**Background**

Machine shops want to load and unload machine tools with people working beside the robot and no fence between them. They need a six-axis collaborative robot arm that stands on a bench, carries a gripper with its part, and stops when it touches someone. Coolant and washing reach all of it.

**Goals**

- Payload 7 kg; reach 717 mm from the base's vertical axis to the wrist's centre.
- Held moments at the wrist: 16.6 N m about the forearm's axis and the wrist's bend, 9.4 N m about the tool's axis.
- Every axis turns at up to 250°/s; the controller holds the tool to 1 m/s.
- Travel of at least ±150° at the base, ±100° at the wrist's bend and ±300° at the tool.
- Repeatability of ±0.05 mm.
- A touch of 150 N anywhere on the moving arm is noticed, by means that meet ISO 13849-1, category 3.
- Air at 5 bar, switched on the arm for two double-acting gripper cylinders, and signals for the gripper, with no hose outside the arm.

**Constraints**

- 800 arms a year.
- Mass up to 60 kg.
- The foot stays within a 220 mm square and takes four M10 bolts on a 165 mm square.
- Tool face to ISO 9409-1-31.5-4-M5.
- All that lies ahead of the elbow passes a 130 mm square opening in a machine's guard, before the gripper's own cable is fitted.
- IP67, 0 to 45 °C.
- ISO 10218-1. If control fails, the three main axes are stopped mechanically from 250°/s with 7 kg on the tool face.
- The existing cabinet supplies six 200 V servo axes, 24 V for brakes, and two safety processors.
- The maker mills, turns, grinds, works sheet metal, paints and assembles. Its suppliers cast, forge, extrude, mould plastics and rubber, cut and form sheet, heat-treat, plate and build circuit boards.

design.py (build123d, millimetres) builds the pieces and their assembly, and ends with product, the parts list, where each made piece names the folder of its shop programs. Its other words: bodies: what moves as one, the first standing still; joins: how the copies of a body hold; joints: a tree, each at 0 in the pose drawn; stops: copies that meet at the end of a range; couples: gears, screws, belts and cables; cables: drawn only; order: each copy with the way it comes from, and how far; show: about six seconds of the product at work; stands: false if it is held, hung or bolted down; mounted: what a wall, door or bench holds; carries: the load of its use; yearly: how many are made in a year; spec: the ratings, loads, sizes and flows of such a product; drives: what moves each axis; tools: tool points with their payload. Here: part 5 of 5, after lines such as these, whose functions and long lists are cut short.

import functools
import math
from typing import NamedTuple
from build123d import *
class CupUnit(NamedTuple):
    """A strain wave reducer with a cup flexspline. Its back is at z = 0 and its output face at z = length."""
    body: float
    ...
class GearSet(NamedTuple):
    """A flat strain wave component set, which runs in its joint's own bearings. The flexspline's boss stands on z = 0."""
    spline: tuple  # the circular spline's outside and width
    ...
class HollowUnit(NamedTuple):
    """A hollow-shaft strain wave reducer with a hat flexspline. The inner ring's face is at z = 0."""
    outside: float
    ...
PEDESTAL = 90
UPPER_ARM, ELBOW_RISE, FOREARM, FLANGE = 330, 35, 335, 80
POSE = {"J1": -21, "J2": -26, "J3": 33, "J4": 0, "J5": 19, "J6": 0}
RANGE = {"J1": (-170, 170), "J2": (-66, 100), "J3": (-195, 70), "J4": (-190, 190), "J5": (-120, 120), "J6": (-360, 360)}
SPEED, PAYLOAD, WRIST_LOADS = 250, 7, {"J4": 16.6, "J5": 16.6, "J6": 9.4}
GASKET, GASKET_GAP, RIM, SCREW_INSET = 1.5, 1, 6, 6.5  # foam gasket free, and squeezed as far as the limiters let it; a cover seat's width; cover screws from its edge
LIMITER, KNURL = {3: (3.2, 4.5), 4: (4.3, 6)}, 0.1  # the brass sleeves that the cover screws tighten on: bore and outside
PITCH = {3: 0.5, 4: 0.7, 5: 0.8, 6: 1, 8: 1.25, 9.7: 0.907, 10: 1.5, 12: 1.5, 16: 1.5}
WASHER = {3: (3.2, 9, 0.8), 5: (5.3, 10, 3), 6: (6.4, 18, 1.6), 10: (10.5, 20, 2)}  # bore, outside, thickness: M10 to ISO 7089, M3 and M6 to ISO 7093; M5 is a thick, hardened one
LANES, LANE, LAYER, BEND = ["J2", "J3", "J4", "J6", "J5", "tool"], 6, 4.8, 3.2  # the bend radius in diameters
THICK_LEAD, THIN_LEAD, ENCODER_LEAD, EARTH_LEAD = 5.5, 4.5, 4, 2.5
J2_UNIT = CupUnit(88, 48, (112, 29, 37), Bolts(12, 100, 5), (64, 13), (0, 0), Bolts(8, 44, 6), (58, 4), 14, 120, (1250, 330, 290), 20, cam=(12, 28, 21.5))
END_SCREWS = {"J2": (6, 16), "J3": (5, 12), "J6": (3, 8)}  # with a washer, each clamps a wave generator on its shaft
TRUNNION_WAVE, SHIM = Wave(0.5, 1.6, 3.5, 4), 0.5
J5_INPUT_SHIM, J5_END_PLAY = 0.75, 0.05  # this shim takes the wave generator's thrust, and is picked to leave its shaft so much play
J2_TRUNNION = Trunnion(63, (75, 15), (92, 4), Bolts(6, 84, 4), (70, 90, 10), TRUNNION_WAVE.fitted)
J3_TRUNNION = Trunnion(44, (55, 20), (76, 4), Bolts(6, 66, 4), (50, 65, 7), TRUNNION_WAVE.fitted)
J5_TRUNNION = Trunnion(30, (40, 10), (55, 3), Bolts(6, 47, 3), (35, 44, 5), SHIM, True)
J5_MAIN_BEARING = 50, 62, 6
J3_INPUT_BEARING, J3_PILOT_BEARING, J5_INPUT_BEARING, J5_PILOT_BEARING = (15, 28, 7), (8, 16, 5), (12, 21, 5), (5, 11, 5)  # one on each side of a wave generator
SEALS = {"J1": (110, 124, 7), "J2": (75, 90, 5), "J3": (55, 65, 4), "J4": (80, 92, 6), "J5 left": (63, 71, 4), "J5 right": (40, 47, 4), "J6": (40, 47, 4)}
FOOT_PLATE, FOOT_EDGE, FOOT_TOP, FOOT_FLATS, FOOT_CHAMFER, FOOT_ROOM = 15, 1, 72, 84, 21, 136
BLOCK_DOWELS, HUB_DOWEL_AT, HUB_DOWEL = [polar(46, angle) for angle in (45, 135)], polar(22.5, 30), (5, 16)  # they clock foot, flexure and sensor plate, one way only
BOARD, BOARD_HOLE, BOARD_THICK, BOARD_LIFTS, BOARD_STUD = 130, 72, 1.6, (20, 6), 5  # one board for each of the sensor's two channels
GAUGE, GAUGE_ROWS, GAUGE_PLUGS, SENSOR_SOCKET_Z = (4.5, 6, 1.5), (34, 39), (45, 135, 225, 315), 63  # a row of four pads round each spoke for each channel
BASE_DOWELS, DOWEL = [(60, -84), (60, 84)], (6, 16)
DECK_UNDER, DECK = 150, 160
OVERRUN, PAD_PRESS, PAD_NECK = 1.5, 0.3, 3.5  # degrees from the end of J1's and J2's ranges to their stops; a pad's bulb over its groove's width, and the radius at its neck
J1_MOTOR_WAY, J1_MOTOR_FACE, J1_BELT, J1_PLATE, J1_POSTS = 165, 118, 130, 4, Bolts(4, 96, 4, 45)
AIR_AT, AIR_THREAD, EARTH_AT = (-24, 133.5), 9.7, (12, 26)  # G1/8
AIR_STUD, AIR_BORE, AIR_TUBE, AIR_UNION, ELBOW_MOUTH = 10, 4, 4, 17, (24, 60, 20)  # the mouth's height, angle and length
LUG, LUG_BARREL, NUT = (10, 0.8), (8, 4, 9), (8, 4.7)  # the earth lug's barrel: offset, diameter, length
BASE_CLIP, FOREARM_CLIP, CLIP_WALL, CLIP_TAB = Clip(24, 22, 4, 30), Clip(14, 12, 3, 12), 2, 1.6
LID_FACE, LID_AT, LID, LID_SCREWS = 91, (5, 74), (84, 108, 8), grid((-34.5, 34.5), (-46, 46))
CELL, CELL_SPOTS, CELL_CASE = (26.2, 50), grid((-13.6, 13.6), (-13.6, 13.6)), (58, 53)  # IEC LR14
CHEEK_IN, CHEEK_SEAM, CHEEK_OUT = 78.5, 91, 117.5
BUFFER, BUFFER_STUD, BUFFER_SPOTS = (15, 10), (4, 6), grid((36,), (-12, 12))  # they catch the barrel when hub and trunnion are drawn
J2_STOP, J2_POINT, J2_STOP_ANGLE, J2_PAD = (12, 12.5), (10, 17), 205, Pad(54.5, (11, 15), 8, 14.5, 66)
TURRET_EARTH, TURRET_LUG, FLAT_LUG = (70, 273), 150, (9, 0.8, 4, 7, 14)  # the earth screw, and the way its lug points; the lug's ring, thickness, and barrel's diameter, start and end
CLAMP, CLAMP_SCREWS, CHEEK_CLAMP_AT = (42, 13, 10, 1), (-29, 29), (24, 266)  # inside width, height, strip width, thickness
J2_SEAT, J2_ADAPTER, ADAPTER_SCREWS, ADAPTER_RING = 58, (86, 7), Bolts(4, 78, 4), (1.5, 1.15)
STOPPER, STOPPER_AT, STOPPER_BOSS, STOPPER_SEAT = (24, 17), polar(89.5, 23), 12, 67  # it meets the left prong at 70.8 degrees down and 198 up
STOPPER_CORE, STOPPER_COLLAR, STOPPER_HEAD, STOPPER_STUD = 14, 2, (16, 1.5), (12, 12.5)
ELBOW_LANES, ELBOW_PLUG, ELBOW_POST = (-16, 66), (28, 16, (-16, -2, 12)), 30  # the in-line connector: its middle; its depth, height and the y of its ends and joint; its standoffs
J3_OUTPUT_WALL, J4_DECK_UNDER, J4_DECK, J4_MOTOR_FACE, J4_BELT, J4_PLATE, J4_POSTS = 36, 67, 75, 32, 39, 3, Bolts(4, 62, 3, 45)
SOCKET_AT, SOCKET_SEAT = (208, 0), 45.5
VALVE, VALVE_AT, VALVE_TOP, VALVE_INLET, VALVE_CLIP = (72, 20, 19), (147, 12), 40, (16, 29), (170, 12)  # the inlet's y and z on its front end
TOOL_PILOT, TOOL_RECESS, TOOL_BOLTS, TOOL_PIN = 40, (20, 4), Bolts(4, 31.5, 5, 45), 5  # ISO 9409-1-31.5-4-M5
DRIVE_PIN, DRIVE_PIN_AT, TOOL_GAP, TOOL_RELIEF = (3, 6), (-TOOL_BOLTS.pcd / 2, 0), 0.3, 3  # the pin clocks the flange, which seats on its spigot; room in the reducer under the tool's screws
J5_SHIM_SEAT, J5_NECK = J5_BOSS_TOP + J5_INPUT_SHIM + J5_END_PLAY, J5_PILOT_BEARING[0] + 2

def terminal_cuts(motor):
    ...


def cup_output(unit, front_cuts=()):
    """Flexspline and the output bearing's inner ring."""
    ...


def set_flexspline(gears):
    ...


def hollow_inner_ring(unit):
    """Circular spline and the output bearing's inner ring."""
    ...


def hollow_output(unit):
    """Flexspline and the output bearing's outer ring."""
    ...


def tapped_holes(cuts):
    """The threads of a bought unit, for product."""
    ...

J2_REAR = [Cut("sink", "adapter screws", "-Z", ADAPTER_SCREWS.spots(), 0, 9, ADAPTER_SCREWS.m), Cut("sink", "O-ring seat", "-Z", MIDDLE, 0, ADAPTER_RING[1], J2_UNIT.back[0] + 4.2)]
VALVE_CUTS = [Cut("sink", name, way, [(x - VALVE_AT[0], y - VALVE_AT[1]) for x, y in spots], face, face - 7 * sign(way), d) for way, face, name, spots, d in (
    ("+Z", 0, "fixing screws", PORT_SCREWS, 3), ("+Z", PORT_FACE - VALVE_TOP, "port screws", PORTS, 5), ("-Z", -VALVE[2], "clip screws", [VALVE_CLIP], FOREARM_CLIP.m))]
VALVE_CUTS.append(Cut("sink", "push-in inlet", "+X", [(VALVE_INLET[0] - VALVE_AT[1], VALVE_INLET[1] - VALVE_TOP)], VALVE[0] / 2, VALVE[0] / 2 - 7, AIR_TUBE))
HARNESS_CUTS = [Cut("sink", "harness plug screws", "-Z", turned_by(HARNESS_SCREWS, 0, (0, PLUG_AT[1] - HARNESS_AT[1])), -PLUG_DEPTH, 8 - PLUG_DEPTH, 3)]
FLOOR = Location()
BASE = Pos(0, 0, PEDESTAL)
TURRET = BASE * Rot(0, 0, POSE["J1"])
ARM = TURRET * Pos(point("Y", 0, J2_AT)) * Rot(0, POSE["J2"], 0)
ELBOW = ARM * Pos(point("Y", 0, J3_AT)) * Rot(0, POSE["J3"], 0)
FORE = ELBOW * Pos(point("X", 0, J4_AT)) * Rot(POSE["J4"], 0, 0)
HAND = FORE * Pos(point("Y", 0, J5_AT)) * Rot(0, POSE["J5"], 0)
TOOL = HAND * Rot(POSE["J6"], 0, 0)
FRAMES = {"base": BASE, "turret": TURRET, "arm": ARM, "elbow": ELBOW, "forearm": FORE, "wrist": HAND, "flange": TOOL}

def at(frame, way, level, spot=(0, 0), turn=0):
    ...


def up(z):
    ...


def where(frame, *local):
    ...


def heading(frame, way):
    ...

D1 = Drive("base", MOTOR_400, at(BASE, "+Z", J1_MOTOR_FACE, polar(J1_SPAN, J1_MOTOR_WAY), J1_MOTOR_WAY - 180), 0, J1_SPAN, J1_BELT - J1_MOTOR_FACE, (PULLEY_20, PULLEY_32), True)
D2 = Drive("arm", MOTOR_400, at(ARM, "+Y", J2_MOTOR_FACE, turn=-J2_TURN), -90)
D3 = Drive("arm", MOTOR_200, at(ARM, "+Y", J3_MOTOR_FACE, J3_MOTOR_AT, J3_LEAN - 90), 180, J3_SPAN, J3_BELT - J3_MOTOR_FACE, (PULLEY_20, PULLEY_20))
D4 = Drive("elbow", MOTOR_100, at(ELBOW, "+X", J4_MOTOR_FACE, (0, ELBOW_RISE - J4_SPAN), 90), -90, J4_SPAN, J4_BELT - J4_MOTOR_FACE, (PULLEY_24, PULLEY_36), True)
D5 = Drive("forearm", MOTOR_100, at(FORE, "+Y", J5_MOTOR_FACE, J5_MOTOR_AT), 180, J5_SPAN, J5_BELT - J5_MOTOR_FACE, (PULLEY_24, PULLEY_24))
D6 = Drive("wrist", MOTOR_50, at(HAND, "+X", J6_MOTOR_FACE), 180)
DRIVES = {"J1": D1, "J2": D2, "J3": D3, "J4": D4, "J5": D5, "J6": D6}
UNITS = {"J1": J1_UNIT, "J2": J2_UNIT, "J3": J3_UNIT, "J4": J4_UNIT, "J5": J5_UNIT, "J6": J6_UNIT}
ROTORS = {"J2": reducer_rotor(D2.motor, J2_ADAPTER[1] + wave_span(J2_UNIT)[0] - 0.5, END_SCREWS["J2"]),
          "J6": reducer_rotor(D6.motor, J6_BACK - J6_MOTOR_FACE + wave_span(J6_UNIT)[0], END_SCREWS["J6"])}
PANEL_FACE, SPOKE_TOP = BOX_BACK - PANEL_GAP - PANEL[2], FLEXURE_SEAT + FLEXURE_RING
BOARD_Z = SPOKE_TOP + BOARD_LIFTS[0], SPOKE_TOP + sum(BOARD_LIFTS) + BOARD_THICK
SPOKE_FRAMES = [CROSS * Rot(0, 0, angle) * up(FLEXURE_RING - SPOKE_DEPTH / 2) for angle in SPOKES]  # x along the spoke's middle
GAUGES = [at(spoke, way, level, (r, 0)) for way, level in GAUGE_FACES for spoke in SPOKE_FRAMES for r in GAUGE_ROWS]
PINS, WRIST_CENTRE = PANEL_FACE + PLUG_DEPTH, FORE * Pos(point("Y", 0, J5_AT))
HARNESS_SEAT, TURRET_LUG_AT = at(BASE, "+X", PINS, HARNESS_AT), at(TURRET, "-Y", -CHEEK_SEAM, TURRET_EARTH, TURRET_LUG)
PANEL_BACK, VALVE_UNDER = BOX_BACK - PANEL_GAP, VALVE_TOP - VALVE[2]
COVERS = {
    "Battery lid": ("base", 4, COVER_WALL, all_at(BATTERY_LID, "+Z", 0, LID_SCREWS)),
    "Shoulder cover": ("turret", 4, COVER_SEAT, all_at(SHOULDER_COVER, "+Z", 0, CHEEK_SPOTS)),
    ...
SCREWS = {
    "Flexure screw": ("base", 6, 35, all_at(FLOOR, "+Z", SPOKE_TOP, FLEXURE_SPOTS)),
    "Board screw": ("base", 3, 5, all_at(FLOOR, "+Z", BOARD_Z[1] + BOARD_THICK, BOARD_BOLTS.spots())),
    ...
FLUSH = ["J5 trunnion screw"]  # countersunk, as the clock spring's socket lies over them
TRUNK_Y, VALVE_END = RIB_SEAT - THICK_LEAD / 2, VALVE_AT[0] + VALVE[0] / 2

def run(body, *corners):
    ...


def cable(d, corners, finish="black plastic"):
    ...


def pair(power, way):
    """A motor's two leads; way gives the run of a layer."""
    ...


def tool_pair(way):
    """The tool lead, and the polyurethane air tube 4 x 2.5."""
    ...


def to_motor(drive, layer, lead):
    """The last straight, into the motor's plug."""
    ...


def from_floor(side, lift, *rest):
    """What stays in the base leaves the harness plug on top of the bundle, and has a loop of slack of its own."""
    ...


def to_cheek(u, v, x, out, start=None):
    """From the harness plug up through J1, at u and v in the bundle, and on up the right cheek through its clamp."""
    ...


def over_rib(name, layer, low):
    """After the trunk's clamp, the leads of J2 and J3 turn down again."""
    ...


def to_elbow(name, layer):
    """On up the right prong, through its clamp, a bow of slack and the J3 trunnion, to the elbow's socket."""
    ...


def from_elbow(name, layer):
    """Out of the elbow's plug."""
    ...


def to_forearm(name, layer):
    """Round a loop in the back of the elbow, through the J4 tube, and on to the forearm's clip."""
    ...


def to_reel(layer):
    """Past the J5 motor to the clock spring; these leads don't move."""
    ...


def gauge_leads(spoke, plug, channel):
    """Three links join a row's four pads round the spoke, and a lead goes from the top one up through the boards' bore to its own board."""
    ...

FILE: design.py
# Supply, from the controller's cabinet, which holds the fuses, through the main plug (10 A pins) and the harness plug on its back:
#   200 V three-phase from six servo amplifiers: J1 and J2 2.8 A (8.5 peak), J3 1.6 A (5.8), J4 and J5 1.1 A (3.5), J6 0.6 A (2.1)
#   24 V 2 A from the brake unit's six outputs; 5 V 1 A and a serial pair for each encoder; 24 V 0.7 A for the valves and the tool socket
#   6 V from the four cells, through their fuse and bridged in the harness plug to the encoders, keeps their counts
# Each motor has two leads, which end in its plug; those of J4 to J6 and the tool pass the elbow's connector, and J6's the clock spring.
# A lead is a bunch of loose, greased, fine-stranded ETFE cores in an open braided sleeve, with no jacket or screen, so that the cores slide on each other as a joint twists them.
# Power and brake: 4 x 0.75 + 2 x 0.25 mm2 on J1 to J3, 4 x 0.34 + 2 x 0.25 on J4 to J6. Encoder: three twisted pairs of 0.14 mm2. The tool lead has 12 x 0.14 mm2.
# The harness is held on both sides of J1 to J4. Between these holds it twists over at least 420, 245, 260 and 260.
# At J4 that leans a lead by 3.5 degrees and draws 0.5 from its loop.
# Earth: the main plug's ends on the connector plate's earth screw. Each motor's earth core bonds its link, and a lead of 1.5 mm2 bonds the turret, which has no motor.
# The force sensor has two channels, which share only the flexure and the socket's shell. Each has its own sixteen gauge pads, board, 5 V 0.1 A supply and RS-485 pair,
# and reads its eight bridges some 900 times a second. The pads on opposite faces of a spoke make one full bridge, which reads bending and is blind to heat and stretch.
# 150 N straight down gives +-9 microstrain in the inner row and +-7.5 in the outer, 80 microvolts a bridge or more. A hub 1 K warmer than the blocks reads as under 1 N.
# J2's peak of 217 N m stresses the flexure to 170 MPa.
# The cabinet's two safety processors compare the channels, and stop the arm if they differ or one falls silent.
# The stop button is on the cabinet and its pendant: two channels cut the amplifiers and the 24 V, so that the brakes close.
# Air at 5 bar runs from the inlet through a tube and the elbow's connector to the two valves, which feed the four ports and blow off through the silencer.
CABLES = [
    *pair(THICK_LEAD, lambda k: from_floor(2, LAYER * k) + to_motor(D1, k, 26 - LAYER * k)),
    *pair(THICK_LEAD, lambda k: over_rib("J2", k, 105) + run("arm", (6 * k - 45, 4 * k - 33, 62)) + to_motor(D2, k, 14)),
    *pair(THICK_LEAD, lambda k: over_rib("J3", k, 92 + LAYER * k) + to_motor(D3, k, 26 - LAYER * k)),
    *[lead for name in ("J4", "J5", "J6") for lead in pair(THIN_LEAD, lambda k: to_elbow(name, k))],
    *tool_pair(lambda k: to_elbow("tool", k)),
    *pair(THIN_LEAD, lambda k: from_elbow("J4", k) + run("elbow", (-58 + 5 * k, 34.4 - LAYER * k, 25)) + to_motor(D4, k, 24 - 6 * k)),
    *pair(THIN_LEAD, lambda k: to_forearm("J5", k) + to_motor(D5, k, 7)),
    *pair(THIN_LEAD, to_reel),
    *tool_pair(lambda k: to_forearm("tool", k) + (run("forearm", (197, 4.1, 2.4), (197, *VALVE_INLET), (VALVE_END, *VALVE_INLET)) if k else
                                                  run("forearm", (SOCKET_AT[0], 4.1, -2.4), (SOCKET_AT[0], 4.1, SOCKET_SEAT - 10)))),
    cable(2.5, run("forearm", (VALVE_END, 6, 25), (190, 6, 25), (203, -2, 25), (203, -2, SOCKET_SEAT - 10)), "grey plastic"),
    cable(3, from_floor(-5, 0, (-14, 66, 24), (-14, 66, LID_AT[1] - CELL_CASE[0] / 2)), "red plastic"),
    cable(EARTH_LEAD, run("base", (PINS, -9.5, 28), (-82, -9.5, 28), *[(x, EARTH_AT[0] + LUG_BARREL[0], EARTH_AT[1]) for x in (-82, PANEL_BACK + LUG_BARREL[2])]), "green plastic"),
    cable(EARTH_LEAD, to_cheek(9.7, 0, 19.3, 0) + run("turret", (CHEEK_CLAMP_AT[0] + 19.3, -CHEEK_SEAM - THICK_LEAD / 2, 288.5)) + [("turret", where(TURRET_LUG_AT, FLAT_LUG[4], 0, FLAT_LUG[2] / 2))], "green plastic"),
    *[cable(1, run("base", *[(x, y, z + BOARD_THICK + 2 - PEDESTAL) for x in (14 - FOOT_FLATS, 2 - BOARD / 2)]), colour + " plastic")
      for z in BOARD_Z for y, colour in ((-3, "red"), (-1, "white"), (1, "blue"), (3, "black"))],
    *[lead for spoke, plug in zip(SPOKE_FRAMES, GAUGE_PLUGS[-1:] + GAUGE_PLUGS[:-1]) for channel in (0, 1) for lead in gauge_leads(spoke, plug, channel)],
]

# ---- The product
GREEN, GREY = "#78b82d", "#33363c"
MADE = {
    ("cast iron", GREY + " paint"): ["Foot"],
    ("structural steel S355", GREY + " paint"): ["Sensor plate"],
    ("alloy steel 42CrMo4", "steel"): ["Sensor flexure"],
    ("FR4", "green plastic"): ["Sensor board"],
    ("aluminium A356", GREY + " paint"): ["Base"],  # the foundry delivers all six castings solution treated and aged, T6
    ("aluminium A356", GREEN + " paint"): ["Turret", "Upper arm", "Elbow housing", "Forearm", "Wrist body"],
    ("PC-ABS", GREEN + " plastic"): ["Shoulder cover", "Arm cover", "Elbow cover"],
    ("PBT-GF30", GREEN + " plastic"): ["Right forearm cover", "Left forearm cover"],  # shallow, so they need the glass to press their gaskets between the screws
    ("PC-ABS", GREY + " plastic"): ["Battery lid"],
    ("rubber NBR", "black rubber"): ["Connector gasket"],
    ("foam", "black rubber"): ["Sensor seal", "Battery gasket", "Shoulder gasket", "Arm gasket", "Elbow gasket", "Forearm gasket", "Clamp liner"],
    ("mild steel S235", GREY + " paint"): ["Connector plate"],
    ("mild steel S235", "zinc steel"): ["J1 motor plate", "J3 motor plate", "J4 motor plate", "J5 motor plate"],
    ("steel DC01", "zinc steel"): ["Harness clamp"],
    ("steel C45", GREEN + " paint"): ["Shoulder hub"],
    ("steel C45", "blackened steel"): ["J2 trunnion", "J3 trunnion", "J5 trunnion", "J2 motor adapter", "J3 input shaft", "J5 input shaft", "J5 bearing sleeve", "J5 bearing cap", "Wrist cap", "Tool flange"],
    ("aluminium 6061-T6", "aluminium"): ["J3 bearing cap"],
    ("aluminium 6061-T6", GREEN + " paint"): ["J6 motor adapter"],
    ("aluminium 6061-T6", "grey anodised aluminium"): ["Pulley 20", "Pulley 24", "Pulley 32", "Pulley 36"],
    ("alloy steel 42CrMo4", "blackened steel"): ["J1 stop pin"],
    ("TPU", "black plastic"): ["J1 stop pad", "J2 stop pad"],  # 72 Shore D
    ("acetal (POM)", "white plastic"): ["J1 cable tube", "J4 cable tube"],
}


def male(d, length):
    return {"male": True, "d": d, "pitch": PITCH[d], "from": [0, 0, 0], "to": [0, 0, -length]}


def bought_standoff(m, length, stud):
    female = {"male": False, "d": m, "pitch": PITCH[m], "from": [0, 0, length], "to": [0, 0, length - min(length - 0.5, 10)]}
    return {"bought": f"hexagon standoff M{m} x {length}, male-female", "material": "steel", "finish": "zinc steel", "threads": [male(m, stud), female]}


REDUCERS = {
    "J1": "unit size 25, {}:1, hollow shaft, with oil seal and a crossed-roller output bearing for 258 N m of tilt",
    "J2": "unit size 25 high-torque, long cup, {}:1, for 140 N m on average, with oil seal and crossed-roller output bearing",
    "J3": "unit size 20 high-torque, long cup, {}:1, for 64 N m on average, with oil seal and crossed-roller output bearing",
    "J4": "unit size 17, {}:1, hollow shaft, with oil seal and crossed-roller output bearing",
    "J5": "component set size 17 flat, {}:1, for 27 N m on average and 37 at its peak",
    "J6": "unit size 17 flat, {}:1, with oil seal and crossed-roller output bearing",
}

def bought_drive(axis):
    """The parts of one axis's motor and reducer, its belt, keys and set screws."""
    drive, unit = DRIVES[axis], UNITS[axis]
    motor = f"AC servo motor {drive.motor.watts} W 200 V 6000 rpm with oil seal, 24 V brake and absolute encoder, {axis}"
    reducer = f"strain wave reducer, {REDUCERS[axis].format(unit.ratio)}, {axis}"
    fixed = hollow_inner_ring(unit).cuts if isinstance(unit, HollowUnit) else J2_REAR * (axis == "J2")
    turning = {HollowUnit: hollow_output, CupUnit: cup_output, GearSet: set_flexspline}[type(unit)](unit).cuts
    parts = {f"{axis} {name}": {"bought": motor, "material": "steel", "finish": finish, "grams": round(share * drive.motor.grams)}
             for name, finish, share in (("motor", "black paint", 0.55), ("rotor", "steel", 0.2), ("brake", "dark grey paint", 0.2), ("encoder", "#c0281e plastic", 0.05))}
    for name, finish, grams, cuts in zip(("circular spline", "flexspline", "wave generator"), ("blackened steel", "steel", "steel"), unit.grams, (fixed, turning, [])):
        parts[f"{axis} {name}"] = {"bought": reducer, "material": "steel", "finish": finish, "grams": grams, "threads": tapped_holes(cuts)}
    parts[f"{axis} brake"]["threads"] = tapped_holes(terminal_cuts(drive.motor))
    if drive is not D6:
        parts[f"{axis} plug"] = {"bought": f"{'angled' if drive.angled else 'straight'} motor plug, 12 pins, keyed, 250 V 9 A, with cable clamp and locking screw", "material": "PA6", "finish": "black plastic", "grams": 6}
    if axis in ROTORS:
        parts[f"{axis} rotor"]["threads"] = tapped_holes(ROTORS[axis].cuts)
    if axis in END_SCREWS:
        parts[f"{axis} end washer"] = {"bought": "hardened washer {} x {} x {}".format(*WASHER[END_SCREWS[axis][0]]), "material": "steel", "finish": "steel"}
    if drive.pulleys:
        first, second = drive.pulleys
        length = first.pitch * round((2 * drive.span + first.pitch * (first.teeth + second.teeth) / 2) / first.pitch + 0.2)
        parts[f"{axis} belt"] = {"bought": f"timing belt HTD {length}-{first.pitch}M-{first.width - 1}", "material": "rubber CR", "finish": "black rubber"}
        for end, wheel in zip(("motor", "input"), drive.pulleys):
            parts[f"{axis} {end} set screw"] = {"bought": "ISO4026 M{}x{}".format(*wheel.set_screw)}
            parts[f"{axis} {end} key"] = {"bought": "parallel key DIN 6885 A {0} x {0} x {1}".format(*wheel.key), "material": "steel", "finish": "steel"}
    return parts


PIECES = {name: {"folder": name.lower().replace(" ", "_"), "material": material, "finish": finish} for (material, finish), names in MADE.items() for name in names}
PIECES |= {name: {"bought": f"ISO{10642 if name in FLUSH else 4762} M{m}x{length}", "finish": "blackened steel"} for name, (_, m, length, _) in SCREWS.items()}
for axis in DRIVES:
    PIECES |= bought_drive(axis)
for name, number, sizes in (("J2", 6814, J2_TRUNNION.bearing), ("J3", 6810, J3_TRUNNION.bearing), ("J5", 6707, J5_TRUNNION.bearing), ("J5 main", 6710, J5_MAIN_BEARING)):
    PIECES |= {f"{name} bearing {side}": {"bought": "sealed ball bearing {}-2RS, {} x {} x {}".format(number, *sizes), "material": "steel", "finish": "steel"} for side in ("inner", "outer")}
for name, number in (("J3 input", 6902), ("J3 pilot", 688), ("J5 input", 6801), ("J5 pilot", 685)):  # all 2RS: they keep the reducers' grease from the belts
    PIECES |= {f"{name} bearing {side}": {"bought": f"BEARING {number}"} for side in ("inner", "outer")}
for name, sizes in SEALS.items():
    PIECES[f"{name} seal"] = {"bought": "rotary shaft seal {} x {} x {}".format(*sizes), "material": "rubber NBR", "finish": "black rubber"}
for axis, sizes, wave in (("J2", J2_TRUNNION.bearing, TRUNNION_WAVE), ("J3", J3_TRUNNION.bearing, TRUNNION_WAVE)):
    PIECES[f"{axis} wave washer"] = {"bought": f"wave spring washer for a {sizes[0]} mm shaft, {wave.free} high when free", "material": "spring steel", "finish": "blackened steel", "flexible": True}
for name, grams in (("J6 plug", 10), ("J6 reel", 14), ("J6 reel plug", 2)):
    PIECES[name] = {"bought": "clock spring rotary connector, 12 flat conductors, 250 V 3 A, 270 degrees each way, with keyed plugs", "material": "PA6", "finish": "black plastic", "grams": grams}
for name in ("Elbow socket", "Elbow plug"):
    PIECES[name] = {"bought": "latching in-line connector, 48 pins and one air contact, keyed, 250 V 5 A, with cable clamps", "material": "PA6", "finish": "black plastic", "grams": 14}
for name, clip, stud in (("Base clip", BASE_CLIP, 10), ("Forearm clip", FOREARM_CLIP, 6)):
    PIECES[name] = {"bought": f"hinged cable clip with snap latch and foam liner for {clip.bundle} mm", "material": "PA6", "finish": "black plastic", "grams": 6}
    PIECES[f"{name} standoff"] = bought_standoff(clip.m, clip.standoff, stud)
for name, (_, m, seat, _) in COVERS.items():
    PIECES[f"{name} limiter"] = {"bought": f"knurled compression limiter for M{m}, {LIMITER[m][1]} x {seat + GASKET_GAP}", "material": "brass", "finish": "nickel"}
STOP_BOLT = "shouldered stop bolt M{} x 1.5, class 10.9, with a bonded polyurethane sleeve {} x {}".format(STOPPER_STUD[0], *STOPPER)
PIECES |= {
    "J5 shim": {"bought": f"shim ring 35 x 40, about {SHIM} thick, picked to take the play out of the wrist's two bearings", "material": "steel", "finish": "steel"},
    "J5 input shim": {"bought": f"shim ring {J5_PILOT_BEARING[0]} x {J5_NECK}, about {J5_INPUT_SHIM} thick, picked to leave the input shaft {J5_END_PLAY} of end play", "material": "steel", "finish": "steel"},
    "Harness plug": {"bought": "harness plug, 84 pins and earth, keyed, 250 V 10 A, with cable clamp and two locking screws", "material": "PA6", "finish": "black plastic", "grams": 30},
    "Elbow socket standoff": bought_standoff(3, ELBOW_POST, 10),
    "J2 stop screw": {"bought": "socket head stop screw M{} x 1.5, class 12.9, with a plain point {} x {}".format(J2_STOP[0], *J2_POINT), "material": "steel", "finish": "blackened steel", "threads": [male(*J2_STOP)]},
    "Stopper": {"bought": STOP_BOLT, "material": "TPU", "finish": "black rubber"},
    "Stopper pin": {"bought": STOP_BOLT, "material": "steel", "finish": "blackened steel", "threads": [male(*STOPPER_STUD)]},
    "Anchor washer": {"bought": "ISO7089 M10"},
    "Anchor bolt": {"bought": "socket head anchor bolt M10, as long as the bench needs", "material": "steel", "finish": "blackened steel", "threads": [male(10, FOOT_PLATE)]},
    "J2 O-ring": {"bought": f"ORING {J2_UNIT.back[0]}x{ADAPTER_RING[0]}"},
    "Dowel": {"bought": "ISO2338 {}x{}".format(*DOWEL)},
    "Foot dowel": {"bought": "ISO2338 {}x{}".format(*DOWEL)},
    "Hub dowel": {"bought": "ISO2338 {}x{}".format(*HUB_DOWEL)},
    "Drive pin": {"bought": "ISO2338 {}x{}".format(*DRIVE_PIN)},
    "Earth nut": {"bought": "ISO4032 M5"},
    "Earth lug": {"bought": "toothed ring terminal M5 for 1.5 mm2, bent 90 degrees", "material": "copper", "finish": "tin"},
    "Turret earth lug": {"bought": "toothed ring terminal M4 for 1.5 mm2", "material": "copper", "finish": "tin"},
    "Buffer": {"bought": "polyurethane buffer {} x {} on a steel stud M4".format(*BUFFER), "material": "TPU", "finish": GREEN + " plastic", "grams": 4, "threads": [male(*BUFFER_STUD)]},
    "Base washer": {"bought": "ISO7089 M10"},
    "Board standoff": bought_standoff(3, BOARD_LIFTS[0], BOARD_STUD),
    "Upper board standoff": bought_standoff(3, BOARD_LIFTS[1], BOARD_STUD),
    "J1 standoff": bought_standoff(4, DECK_UNDER - J1_MOTOR_FACE - J1_PLATE, 8),
    "J4 standoff": bought_standoff(3, J4_DECK_UNDER - J4_MOTOR_FACE - J4_PLATE, 6),
    "Strain gauge": {"bought": "strain gauge pad, two 1 kohm grids, potted", "material": "polyimide", "finish": "#c8781e plastic", "grams": 0.1},
    "Sensor socket": {"bought": "M12 panel socket, 8 pins, keyed, 30 V 2 A", "material": "brass", "finish": "nickel", "grams": 15, "threads": [male(12, 11)]},
    "Tool socket": {"bought": "M16 panel socket, 12 pins, keyed, 60 V 3 A", "material": "brass", "finish": "nickel", "grams": 30, "threads": [male(16, 10)]},
    "Main plug": {"bought": "heavy-duty connector size 16 B, 72 pins and earth, 250 V 10 A, bulkhead housing with two levers and a feed-through insert", "material": "aluminium", "finish": "#9aa0a6 paint", "grams": 380,
                  "threads": tapped_holes(HARNESS_CUTS)},
    "Air elbow": {"bought": "push-in elbow G1/8 for 6 mm tube", "material": "brass", "finish": "nickel", "grams": 30, "threads": [male(AIR_THREAD, AIR_STUD)]},
    "Air union": {"bought": "push-in connector G1/8 female for 4 mm tube", "material": "brass", "finish": "nickel", "grams": 9, "threads": [male(AIR_THREAD, -7.5) | {"male": False}]},
    "Silencer": {"bought": "exhaust silencer M5 with non-return lip", "material": "brass", "finish": "brass", "threads": [male(5, 4)]},
    "Valve block": {"bought": "manifold with two 5/2 solenoid valves, 24 V 1 W", "material": "aluminium", "finish": "aluminium", "grams": 85, "threads": tapped_holes(VALVE_CUTS)},
    "Port plug": {"bought": "blanking plug M5", "material": "brass", "finish": "nickel", "threads": [male(5, 4)]},
    "Cell case": {"bought": "battery case for 4 C cells with contact springs and a 0.5 A resettable fuse", "material": "PP", "finish": "black plastic", "grams": 45},
    "Cell cap": {"bought": "contact cap of the battery case", "material": "PP", "finish": "black plastic", "grams": 12},
    "Cell": {"bought": "alkaline cell LR14, 1.5 V", "material": "steel", "finish": "#b87333 paint", "grams": 68},
}
COUNTS = {"Strain gauge": len(GAUGES), "Sensor board": 2, "Board standoff": 4, "Upper board standoff": 4, "Dowel": 2, "Anchor washer": 4, "Anchor bolt": 4, "Base washer": 4, "Cell": 4,
          "J1 standoff": 4, "J4 standoff": 4, "Port plug": 4, "Buffer": 2, "Arm gasket": 2, "Arm cover": 2, "Forearm gasket": 2, "Foot dowel": 2, "J1 stop pad": 2, "J2 stop pad": 2, "Elbow socket standoff": 2}
COUNTS |= {name: len(entry[3]) for name, entry in SCREWS.items()} | {f"{name} limiter": len(entry[3]) for name, entry in COVERS.items()}


def copies(*names):
    """All copies of these pieces; a name that has its number stands for itself."""
    return [copy for name in names for copy in ([name] if name.rpartition("-")[2].isdigit() else [f"{name}-{k + 1}" for k in range(COUNTS.get(name, 1))])]


def motor_case(axis):
    return f"{axis} motor", f"{axis} brake", f"{axis} encoder"


def link(body, *names):
    return copies(*names, *[name for name, entry in SCREWS.items() if entry[0] == body], *[f"{name} limiter" for name, entry in COVERS.items() if entry[0] == body])


def rings(name):
    return f"{name} bearing outer", f"{name} bearing inner"


BODIES = {
    "base": link("base", "Foot", "Base"),
    "turret": link("turret", "Turret", "J1 flexspline", "J1 cable tube", "Shoulder hub", "J2 flexspline", "J2 trunnion", "J2 wave washer", "J2 bearing inner", "Harness clamp-1", "Clamp liner-1", "Buffer",
                   "J2 stop screw", "Turret earth lug", "Shoulder gasket", "Shoulder cover"),
    "arm": link("arm", "Upper arm", *motor_case("J2"), "J2 circular spline", "J2 motor adapter", "J2 O-ring", "J2 bearing outer", "J2 seal", *motor_case("J3"), "J3 motor plate", "J3 belt",
                "J3 circular spline", "J3 bearing cap", "J3 input bearing outer", "J3 trunnion", "J3 wave washer", "J3 bearing inner", "Harness clamp-2", "Clamp liner-2", "Arm gasket", "Arm cover",
                "J2 plug", "J3 plug", "J2 stop pad", "Harness clamp-3", "Clamp liner-3"),
    "elbow": link("elbow", "Elbow housing", "J3 flexspline", "J3 pilot bearing outer", "J3 bearing outer", "J3 seal", "Stopper", *motor_case("J4"), "J4 motor plate", "J4 standoff", "J4 belt",
                  "J4 circular spline", "J4 seal", "Elbow gasket", "Elbow cover", "Stopper pin", "J4 plug", "Elbow socket standoff", "Elbow socket", "Elbow plug"),
    "forearm": link("forearm", "Forearm", "J4 flexspline", "J4 cable tube", "Valve block", "Port plug", "Silencer", "Forearm clip", "Forearm clip standoff", "Tool socket",
                    *motor_case("J5"), "J5 motor plate", "J5 belt", "J5 circular spline", "J5 bearing sleeve", "J5 bearing cap", "J5 main bearing inner", "J5 input bearing outer",
                    "J5 trunnion", "J5 shim", "J5 bearing inner", "Forearm gasket", "Right forearm cover", "Left forearm cover", "J5 plug", "J6 reel", "J6 reel plug"),
    "wrist": link("wrist", "Wrist body", "J5 flexspline", "J5 main bearing outer", "J5 pilot bearing outer", "J5 bearing outer", "J5 left seal", "J5 right seal", *motor_case("J6"), "J6 plug",
                  "J6 motor adapter", "J6 circular spline", "Wrist cap", "J6 seal"),
    "flange": link("flange", "Tool flange", "Drive pin", "J6 flexspline"),
    "J1 rotor": copies("J1 rotor", "Pulley 20-1", "J1 motor key", "J1 motor set screw"),
    "J1 input": copies("J1 wave generator", "Pulley 32", "J1 input key", "J1 input set screw"),
    "J2 rotor": link("J2 rotor", "J2 rotor", "J2 wave generator", "J2 end washer"),
    "J3 rotor": copies("J3 rotor", "Pulley 20-2", "J3 motor key", "J3 motor set screw"),
    "J3 input": link("J3 input", "J3 input shaft", "J3 wave generator", "J3 input bearing inner", "J3 pilot bearing inner", "J3 end washer", "Pulley 20-3", "J3 input key", "J3 input set screw"),
    "J4 rotor": copies("J4 rotor", "Pulley 24-1", "J4 motor key", "J4 motor set screw"),
    "J4 input": copies("J4 wave generator", "Pulley 36", "J4 input key", "J4 input set screw"),
    "J5 rotor": copies("J5 rotor", "Pulley 24-2", "J5 motor key", "J5 motor set screw"),
    "J5 input": copies("J5 input shaft", "J5 wave generator", "J5 input bearing inner", "J5 pilot bearing inner", "J5 input shim", "Pulley 24-3", "J5 input key", "J5 input set screw"),
    "J6 rotor": link("J6 rotor", "J6 rotor", "J6 wave generator", "J6 end washer"),
}
BELTED = {"J1": ("Pulley 20-1", "Pulley 32-1"), "J3": ("Pulley 20-2", "Pulley 20-3"), "J4": ("Pulley 24-1", "Pulley 36-1"), "J5": ("Pulley 24-2", "Pulley 24-3")}
# Continuous and peak N m: the motor's torque through the gearing at 70 to 75 %, or what the reducer bears if that is less. At full speed the motors run at 5400 rpm or under.
TORQUE = {"J1": (63, 137), "J2": (114, 217), "J3": (56, 113), "J4": (22, 43), "J5": (21, 37), "J6": (10, 28)}
# The main axes' hard stops lie a little beyond the ranges, at which the controller stops them. With 7 kg at 1 m/s the stretched arm brings them 5 to 6 J, from which they spring back.
# Should it run away at 250 degrees a second, they crush and are replaced; the pads bear about 50 MPa when a third shorter:
#   J1, 70 J: the pad takes 75 J at 7.6 kN in 16 degrees; the pin bends with 460 MPa, and presses the turret's groove with 90 MPa. The drive's peak torque gives 1.9 kN.
#   J2, 59 J and 38 from the falling arm: the pad takes 97 J at 5.8 kN in 22 degrees, 8 before the castings meet; the screw's point bends with 620 MPa of its 1100.
#   J3, 15 J: the sleeve takes it at 12 kN in 2.3 degrees; the core bends with 420 MPa of its 900, and the collar stays on its seat. The drive's peak torque gives 1.9 kN.
STOPS = [*[("J1", end + way * OVERRUN, "J1 stop pin", "Turret") for end, way in zip(RANGE["J1"], (-1, 1))],
         *[("J2", end + way * OVERRUN, pad, "J2 stop screw") for end, way, pad in zip(RANGE["J2"], (-1, 1), copies("J2 stop pad"))],
         *[("J3", end, "Stopper", "Upper arm") for end in (-198, 70.8)]]
JOINTS, COUPLES = [], []
for (axis, drive), way, (parent, _), (child, frame) in zip(DRIVES.items(), ("+Z", "+Y", "+Y", "+X", "+Y", "+X"), FRAMES.items(), list(FRAMES.items())[1:]):
    along, first = heading(frame, way), f"{axis} {'input' if drive.pulleys else 'rotor'}"
    JOINTS += [{"name": axis, "type": "hinge", "on": parent, "moves": child, "at": frame.position, "axis": along, "range": [end - POSE[axis] for end in RANGE[axis]]},
               {"name": f"{axis} rotor", "type": "hinge", "on": drive.body, "moves": f"{axis} rotor", "at": drive.place.position, "axis": along}]
    COUPLES.append({"follows": first, "drive": axis, "ratio": UNITS[axis].ratio * (-1 if drive.body == parent else 1), "between": copies(f"{axis} wave generator", f"{axis} flexspline"), "unit": True})
    if drive.pulleys:
        JOINTS.append({"name": first, "type": "hinge", "on": drive.body, "moves": first, "at": drive.driven_pulley().position, "axis": along})
        COUPLES.append({"follows": f"{axis} rotor", "drive": first, "between": BELTED[axis], "belt": f"{axis} belt-1"})


def put(frame, way, travel, *names):
    return {"put": [copy for name in names for copy in ([name] if name[0] == "@" else copies(name))], "from": heading(frame, way), "travel": travel}


def each(frame, way, travel, *names):
    return [put(frame, way, travel, name) for name in names]


def group(name, first, *steps):
    return {"group": name, "steps": [{"put": copies(*first)}, *steps]}


def reducer(axis):
    return f"{axis} circular spline", f"{axis} flexspline", f"{axis} wave generator"


def plugged(axis):
    return each(DRIVES[axis].terminal(), "+Z", 30, f"{axis} plug", f"{axis} plug screw")


def belted_motor(axis):
    """On the bench: the motor gets its plate, its pulley and its plug."""
    place = DRIVES[axis].place
    return group(f"{axis} motor", (*motor_case(axis), f"{axis} rotor"), put(place, "+Z", 40, f"{axis} motor plate"), put(place, "-Z", 110, f"{axis} motor screw"),
                 put(place, "+Y", 20, f"{axis} motor key"), put(place, "+Z", 30, BELTED[axis][0]), put(place, "+X", 110, f"{axis} motor set screw"), *plugged(axis))


def hollow_reducer(axis):
    """On the bench: the hollow reducer gets its pulley and its cable tube."""
    place = DRIVES[axis].place
    return group(f"{axis} reducer", reducer(axis), put(place, "+Y", 20, f"{axis} input key"), put(place, "-Z", 30, BELTED[axis][1]), put(place, "-X", 60, f"{axis} input set screw"),
                 *each(place, "+Z", 100, f"{axis} cable tube", f"{axis} tube screw"))


def support(axis, frame):
    """The outer ring is pressed to its shoulder before the link goes into its fork."""
    return [put(frame, "-Y", 30, *rings(axis)), put(frame, "-Y", 30, f"{axis} seal")]


def axle(axis, washer):
    return group(f"{axis} trunnion", [f"{axis} trunnion"], put(FRAMES["forearm" if axis == "J5" else "arm"], "+Y", 30, f"{axis} {washer}"))


def closed(name, cover, gasket, frame, way, travel):
    """A cover gets its limiters on the bench, from inside."""
    inward = {"+": "-", "-": "+"}[way[0]] + way[1]
    return [group(name, [cover], put(frame, inward, 10, f"{name} limiter")), *each(frame, way, travel, gasket, f"@{name}", f"{name} screw")]


# The motors of J3 to J6 are reached behind a cover or cap. The J2 motor and the reducers come out with their joint; J1's motor and the sensor once the base is off its plate.
# The belts of J1 and J4 go round the harness: to change one, the harness plug or the elbow's plug is pulled, and the belt slipped over it.
# A motor's plug goes on with its leads, on the bench. These are fed through the joints with their crimped contacts bare, and latched into the harness plug and the elbow's connector.
# The harness plug is screwed on with the connector plate held 150 off its seat; its slack is then laid on the base's floor.
# The clips snap shut round the finished harness, through the connector window and the forearm's open side. The harness has no step of its own
ORDER = [
    {"put": ["Foot-1"]},
    *each(FLOOR, "+Z", 90, "Anchor washer", "Anchor bolt"),
    group("flexure", ["Sensor flexure"], put(FLOOR, "+Z", 30, *copies("Strain gauge")[:-8]), put(FLOOR, "-Z", 30, *copies("Strain gauge")[-8:]), put(FLOOR, "+Z", 30, "Hub dowel")),
    *each(FLOOR, "+Z", 90, "Foot dowel", "@flexure", "Flexure screw", "Board standoff", "Sensor board-1", "Upper board standoff", "Sensor board-2", "Board screw"),
    put(FLOOR, "-X", 40, "Sensor socket"),
    *each(FLOOR, "+Z", 40, "Sensor seal", "Sensor plate", "Sensor plate screw", "Dowel"),
    group("base", ["Base"], *each(BASE, "+Z", 60, "J1 seal", "J1 stop pin", "J1 stop pad"),
          group("turret", ["Turret"], hollow_reducer("J1"), *each(BASE, "-Z", 60, "@J1 reducer", "J1 ring screw"), put(TURRET, "+Z", 170, "Buffer")),
          put(BASE, "+Z", 80, "@turret"), *each(BASE, "-Z", 190, "J1 deck screw", "J1 standoff", "J1 belt"), belted_motor("J1"),
          {"put": ["@J1 motor"], "path": [[0, 0, -14], [8, 0, 0], [0, 0, -160]]},  # past the sill
          *each(BASE, "-Z", 170, "J1 plate screw", "Base clip standoff", "Base clip", "Base clip screw")),
    put(BASE, "+Z", 40, "@base"),
    *[{"put": copies(name)[side::2], "path": [[0, 0, 35], [0, way * 60, 0]]} for name in ("Base washer", "Base bolt") for side, way in enumerate((-1, 1))],
    group("arm", ["Upper arm"],
          group("J2 drive", reducer("J2"), put(ARM, "-Y", 20, "J2 O-ring"),
                group("J2 motor", (*motor_case("J2"), "J2 rotor"), put(ARM, "+Y", 40, "J2 motor adapter"), put(ARM, "-Y", 120, "J2 motor screw")), *each(ARM, "-Y", 120, "@J2 motor", "J2 adapter screw"),
                *each(ARM, "+Y", 50, "J2 end washer", "J2 end screw"), *plugged("J2")),
          *each(ARM, "+Y", 170, "@J2 drive", "J2 reducer screw"), *support("J2", ARM), *each(ARM, "-Y", 50, "J2 stop pad", "Equipment screw")),
    put(TURRET, "+Z", 150, "@arm"),
    *each(ARM, "+Y", 90, "Shoulder hub", "J2 output screw", "J2 cheek screw"),
    axle("J2", "wave washer"),
    *each(ARM, "-Y", 50, "@J2 trunnion", "J2 trunnion screw", "J2 stop screw"),
    group("elbow", ["Elbow housing"], *support("J3", ELBOW), put(ELBOW, "+X", 20, "J4 seal"),
          group("forearm", ["Forearm"], hollow_reducer("J4"), *each(FORE, "-X", 90, "@J4 reducer", "J4 ring screw"),
                group("valve", ["Valve block"], *each(FORE, "-Z", 30, "Forearm clip standoff", "Forearm clip", "Forearm clip screw")),
                {"put": ["@valve"], "path": [heading(FORE, "-Z") * 10, heading(FORE, "+Y") * 60]}, *each(FORE, "+Z", 30, "Valve screw", "Port plug", "Silencer", "Tool socket")),
          put(ELBOW, "+X", 80, "@forearm"), put(ELBOW, "-X", 140, "J4 deck screw")),
    put(ARM, "+Z", 130, "@elbow"),
    put(ARM, "+Y", 40, "Stopper pin", "Stopper"),
    group("J3 reducer", reducer("J3"),
          group("J3 input", ["J3 bearing cap"], put(ARM, "-Y", 20, *rings("J3 input")), put(ARM, "+Y", 50, "J3 input shaft"), put(D3.place, "+Y", 20, "J3 input key")),
          put(ARM, "+Y", 50, "@J3 input"), put(ARM, "-Y", 30, *rings("J3 pilot")), *each(ARM, "-Y", 30, "J3 end washer", "J3 end screw")),
    *each(ARM, "+Y", 60, "@J3 reducer", "J3 reducer screw"),
    axle("J3", "wave washer"),
    *each(ARM, "-Y", 160, "J3 output screw", "@J3 trunnion", "J3 trunnion screw"),
    belted_motor("J3"),
    {"put": ["@J3 motor"], "path": [heading(ARM, "+Y") * 10, heading(ARM, "+Z") * 3, heading(ARM, "+Y") * 100]},  # its plug passes over a cover screw's boss
    *each(ARM, "+Y", 110, "J3 plate screw", "J3 belt", BELTED["J3"][1]),
    put(D3.place, "-X", 20, "J3 input set screw"),
    belted_motor("J4"),
    *each(ELBOW, "-X", 140, "J4 standoff", "J4 belt", "@J4 motor", "J4 plate screw", "Elbow socket standoff"),
    {"put": copies("Elbow socket", "Elbow plug"), "path": [heading(ELBOW, "-Z") * 16, heading(ELBOW, "-X") * 80]},
    put(ELBOW, "-X", 80, "Elbow socket screw"),
    group("wrist", ["Wrist body"], put(HAND, "-Y", 20, *rings("J5")), put(HAND, "-Y", 20, "J5 right seal"),
          put(HAND, "+Y", 20, *rings("J5 pilot")), put(HAND, "+Y", 20, *rings("J5 main")), put(HAND, "+Y", 20, "J5 left seal")),
    put(FORE, "+X", 110, "@wrist"),
    group("J5 input", ["J5 input shaft"], put(FORE, "+Y", 30, "J5 wave generator"), put(FORE, "+Y", 30, *rings("J5 input")), put(FORE, "-Y", 20, "J5 input shim"), put(D5.place, "+Y", 20, "J5 input key")),
    *each(FORE, "+Y", 40, "J5 bearing sleeve", "J5 flexspline", "J5 output screw", "J5 circular spline", "@J5 input", "J5 bearing cap", "J5 spline screw", "J5 cap screw"),
    axle("J5", "shim"),
    *each(FORE, "-Y", 40, "@J5 trunnion", "J5 trunnion screw"),
    belted_motor("J5"),
    *each(FORE, "+Y", 100, "@J5 motor", "J5 plate screw", "J5 belt", BELTED["J5"][1]),
    put(D5.place, "-X", 20, "J5 input set screw"),
    group("J6 drive", (*motor_case("J6"), "J6 rotor"), put(HAND, "+X", 30, "J6 motor adapter"), put(HAND, "-X", 90, "J6 motor screw"),
          *each(HAND, "+X", 30, "J6 wave generator", "J6 end washer", "J6 end screw")),
    put(HAND, "+X", 90, "@J6 drive"),
    put(HAND, "-Y", 40, "J6 plug", "J6 reel", "J6 reel plug"),
    *each(HAND, "-Y", 40, "J6 plug screw", "J6 reel screw"),
    group("J6 output", reducer("J6")[:2], group("flange", ["Tool flange"], put(HAND, "-X", 20, "Drive pin")), put(HAND, "+X", 20, "@flange"), put(HAND, "-X", 40, "Tool flange screw")),
    group("cap", ["Wrist cap"], put(HAND, "+X", 20, "J6 seal")),
    *each(HAND, "+X", 45, "@J6 output", "@cap", "J6 reducer screw"),
    *[group(f"clamp {k}", [f"Harness clamp-{k}"], put(ARM, "+Y", 20, f"Clamp liner-{k}")) for k in (1, 2, 3)],
    *each(ARM, "-Y", 70, "@clamp 1", "Cheek clamp screw", "Turret earth lug", "Turret earth screw", "@clamp 3", "Trunk clamp screw", "@clamp 2", "Prong clamp screw"),
    group("connector plate", ["Connector plate"], *each(BASE, "-X", 60, "Air elbow", "Main plug", "Plug screw", "Earth screw"),
          *each(BASE, "+X", 30, "Air union", "Earth lug", "Earth nut", "Harness plug", "Harness plug screw")),
    *each(BASE, "-X", 70, "Connector gasket", "@connector plate", "Connector plate screw"),
    *each(BASE, "+Y", 70, "Cell case", "Cell case screw", "Cell", "Cell cap", "Cell cap screw"),
    *closed("Battery lid", "Battery lid", "Battery gasket", BASE, "+Y", 70),
    *closed("Elbow cover", "Elbow cover", "Elbow gasket", ELBOW, "-X", 50),
    *closed("Shoulder cover", "Shoulder cover", "Shoulder gasket", ARM, "-Y", 45),
    *closed("Right arm cover", "Arm cover-1", "Arm gasket-1", ARM, "-Y", 45),
    *closed("Left arm cover", "Arm cover-2", "Arm gasket-2", ARM, "+Y", 45),
    *closed("Right forearm cover", "Right forearm cover", "Forearm gasket-1", FORE, "-Y", 25),
    *closed("Left forearm cover", "Left forearm cover", "Forearm gasket-2", FORE, "+Y", 25),
]
PRESSED = {
    "Foot-1": ["Foot dowel"], "Sensor flexure-1": ["Hub dowel"], "Sensor plate-1": ["Dowel"], "Base-1": ["J1 seal", "J1 stop pad"],
    "Upper arm-1": ["J2 bearing outer", "J2 seal", "J2 stop pad"], "Elbow housing-1": ["J3 bearing outer", "J3 seal", "J4 seal"],
    "Wrist body-1": ["J5 bearing outer", "J5 main bearing outer", "J5 pilot bearing outer", "J5 left seal", "J5 right seal"], "Wrist cap-1": ["J6 seal"], "Tool flange-1": ["Drive pin"],
    "J3 input shaft-1": ["J3 input bearing inner"], "J5 input shaft-1": ["J5 wave generator", "J5 input bearing inner"],
    "Arm cover-1": ["Right arm cover limiter"], "Arm cover-2": ["Left arm cover limiter"], **{f"{name}-1": [f"{name} limiter"] for name in COVERS if name in PIECES},
}

product = {
    "name": "Six-axis collaborative robot arm, 7 kg, 717 mm (FANUC )",
    "yearly": 800,
    "pieces": PIECES,
    "bodies": BODIES,
    "joins": [*[[gauge, "Sensor flexure-1", "glue"] for gauge in copies("Strain gauge")], *[[copy, seat, "press"] for seat, names in PRESSED.items() for copy in copies(*names)],
              ["Sensor seal-1", "Foot-1", "glue"], *[[f"Clamp liner-{k}", f"Harness clamp-{k}", "glue"] for k in (1, 2, 3)]],  # the foam is self-adhesive
    "joints": JOINTS,
    "stops": [{"joint": axis, "at": end - POSE[axis], "between": copies(*pair)} for axis, end, *pair in STOPS],
    "couples": COUPLES,
    "drives": [{"joint": axis, "by": copies(f"{axis} motor", f"{axis} rotor"), "rated": rated, "peak": peak, "speed": SPEED, "brake": True} for axis, (rated, peak) in TORQUE.items()],
    "tools": [{"on": "Tool flange-1", "at": where(TOOL, FLANGE, 0, 0), "payload_kg": PAYLOAD}],
    "carries": [{"on": ["Tool flange-1"], "newtons": round(9.81 * PAYLOAD)}],
    "cables": CABLES,
    "order": ORDER,
    "show": [{"move": {"J1": -45, "J2": 65, "J3": -25, "J5": 25}, "seconds": 1.2},
             {"move": {"J2": 20, "J3": -35, "J5": 70, "J6": 90}, "seconds": 0.9},
             {"move": {"J1": 130, "J2": 40, "J3": -70, "J4": 90, "J5": 40, "J6": -90}, "seconds": 1.6},
             {"move": {"J2": 70, "J3": -85, "J4": -100, "J5": -75, "J6": 270}, "seconds": 1.5},
             {"move": {axis: 0 for axis in POSE}, "seconds": 1.4}],
    "stands": False,
    "mounted": copies("Foot", "Anchor bolt"),
    "spec": {"grams": 53000, "ip": 67, "mates": [["Tool flange-1", f"PCD {TOOL_BOLTS.pcd}"], ["Foot-1", "holes 165"]],
             "loads": [{"joint": axis, "newton_metres": moment} for axis, moment in WRIST_LOADS.items()],
             "flows": [{"of": "air", "bar": 5, "bore": 2.5, "in": where(at(BASE, "-X", PANEL_FACE, AIR_AT) * up(ELBOW_MOUTH[0]) * Rot(ELBOW_MOUTH[1], 0, 0), 0, 0, ELBOW_MOUTH[2] - 2),
                        "out": where(FORE, VALVE_END - 3, *VALVE_INLET)}]},
}
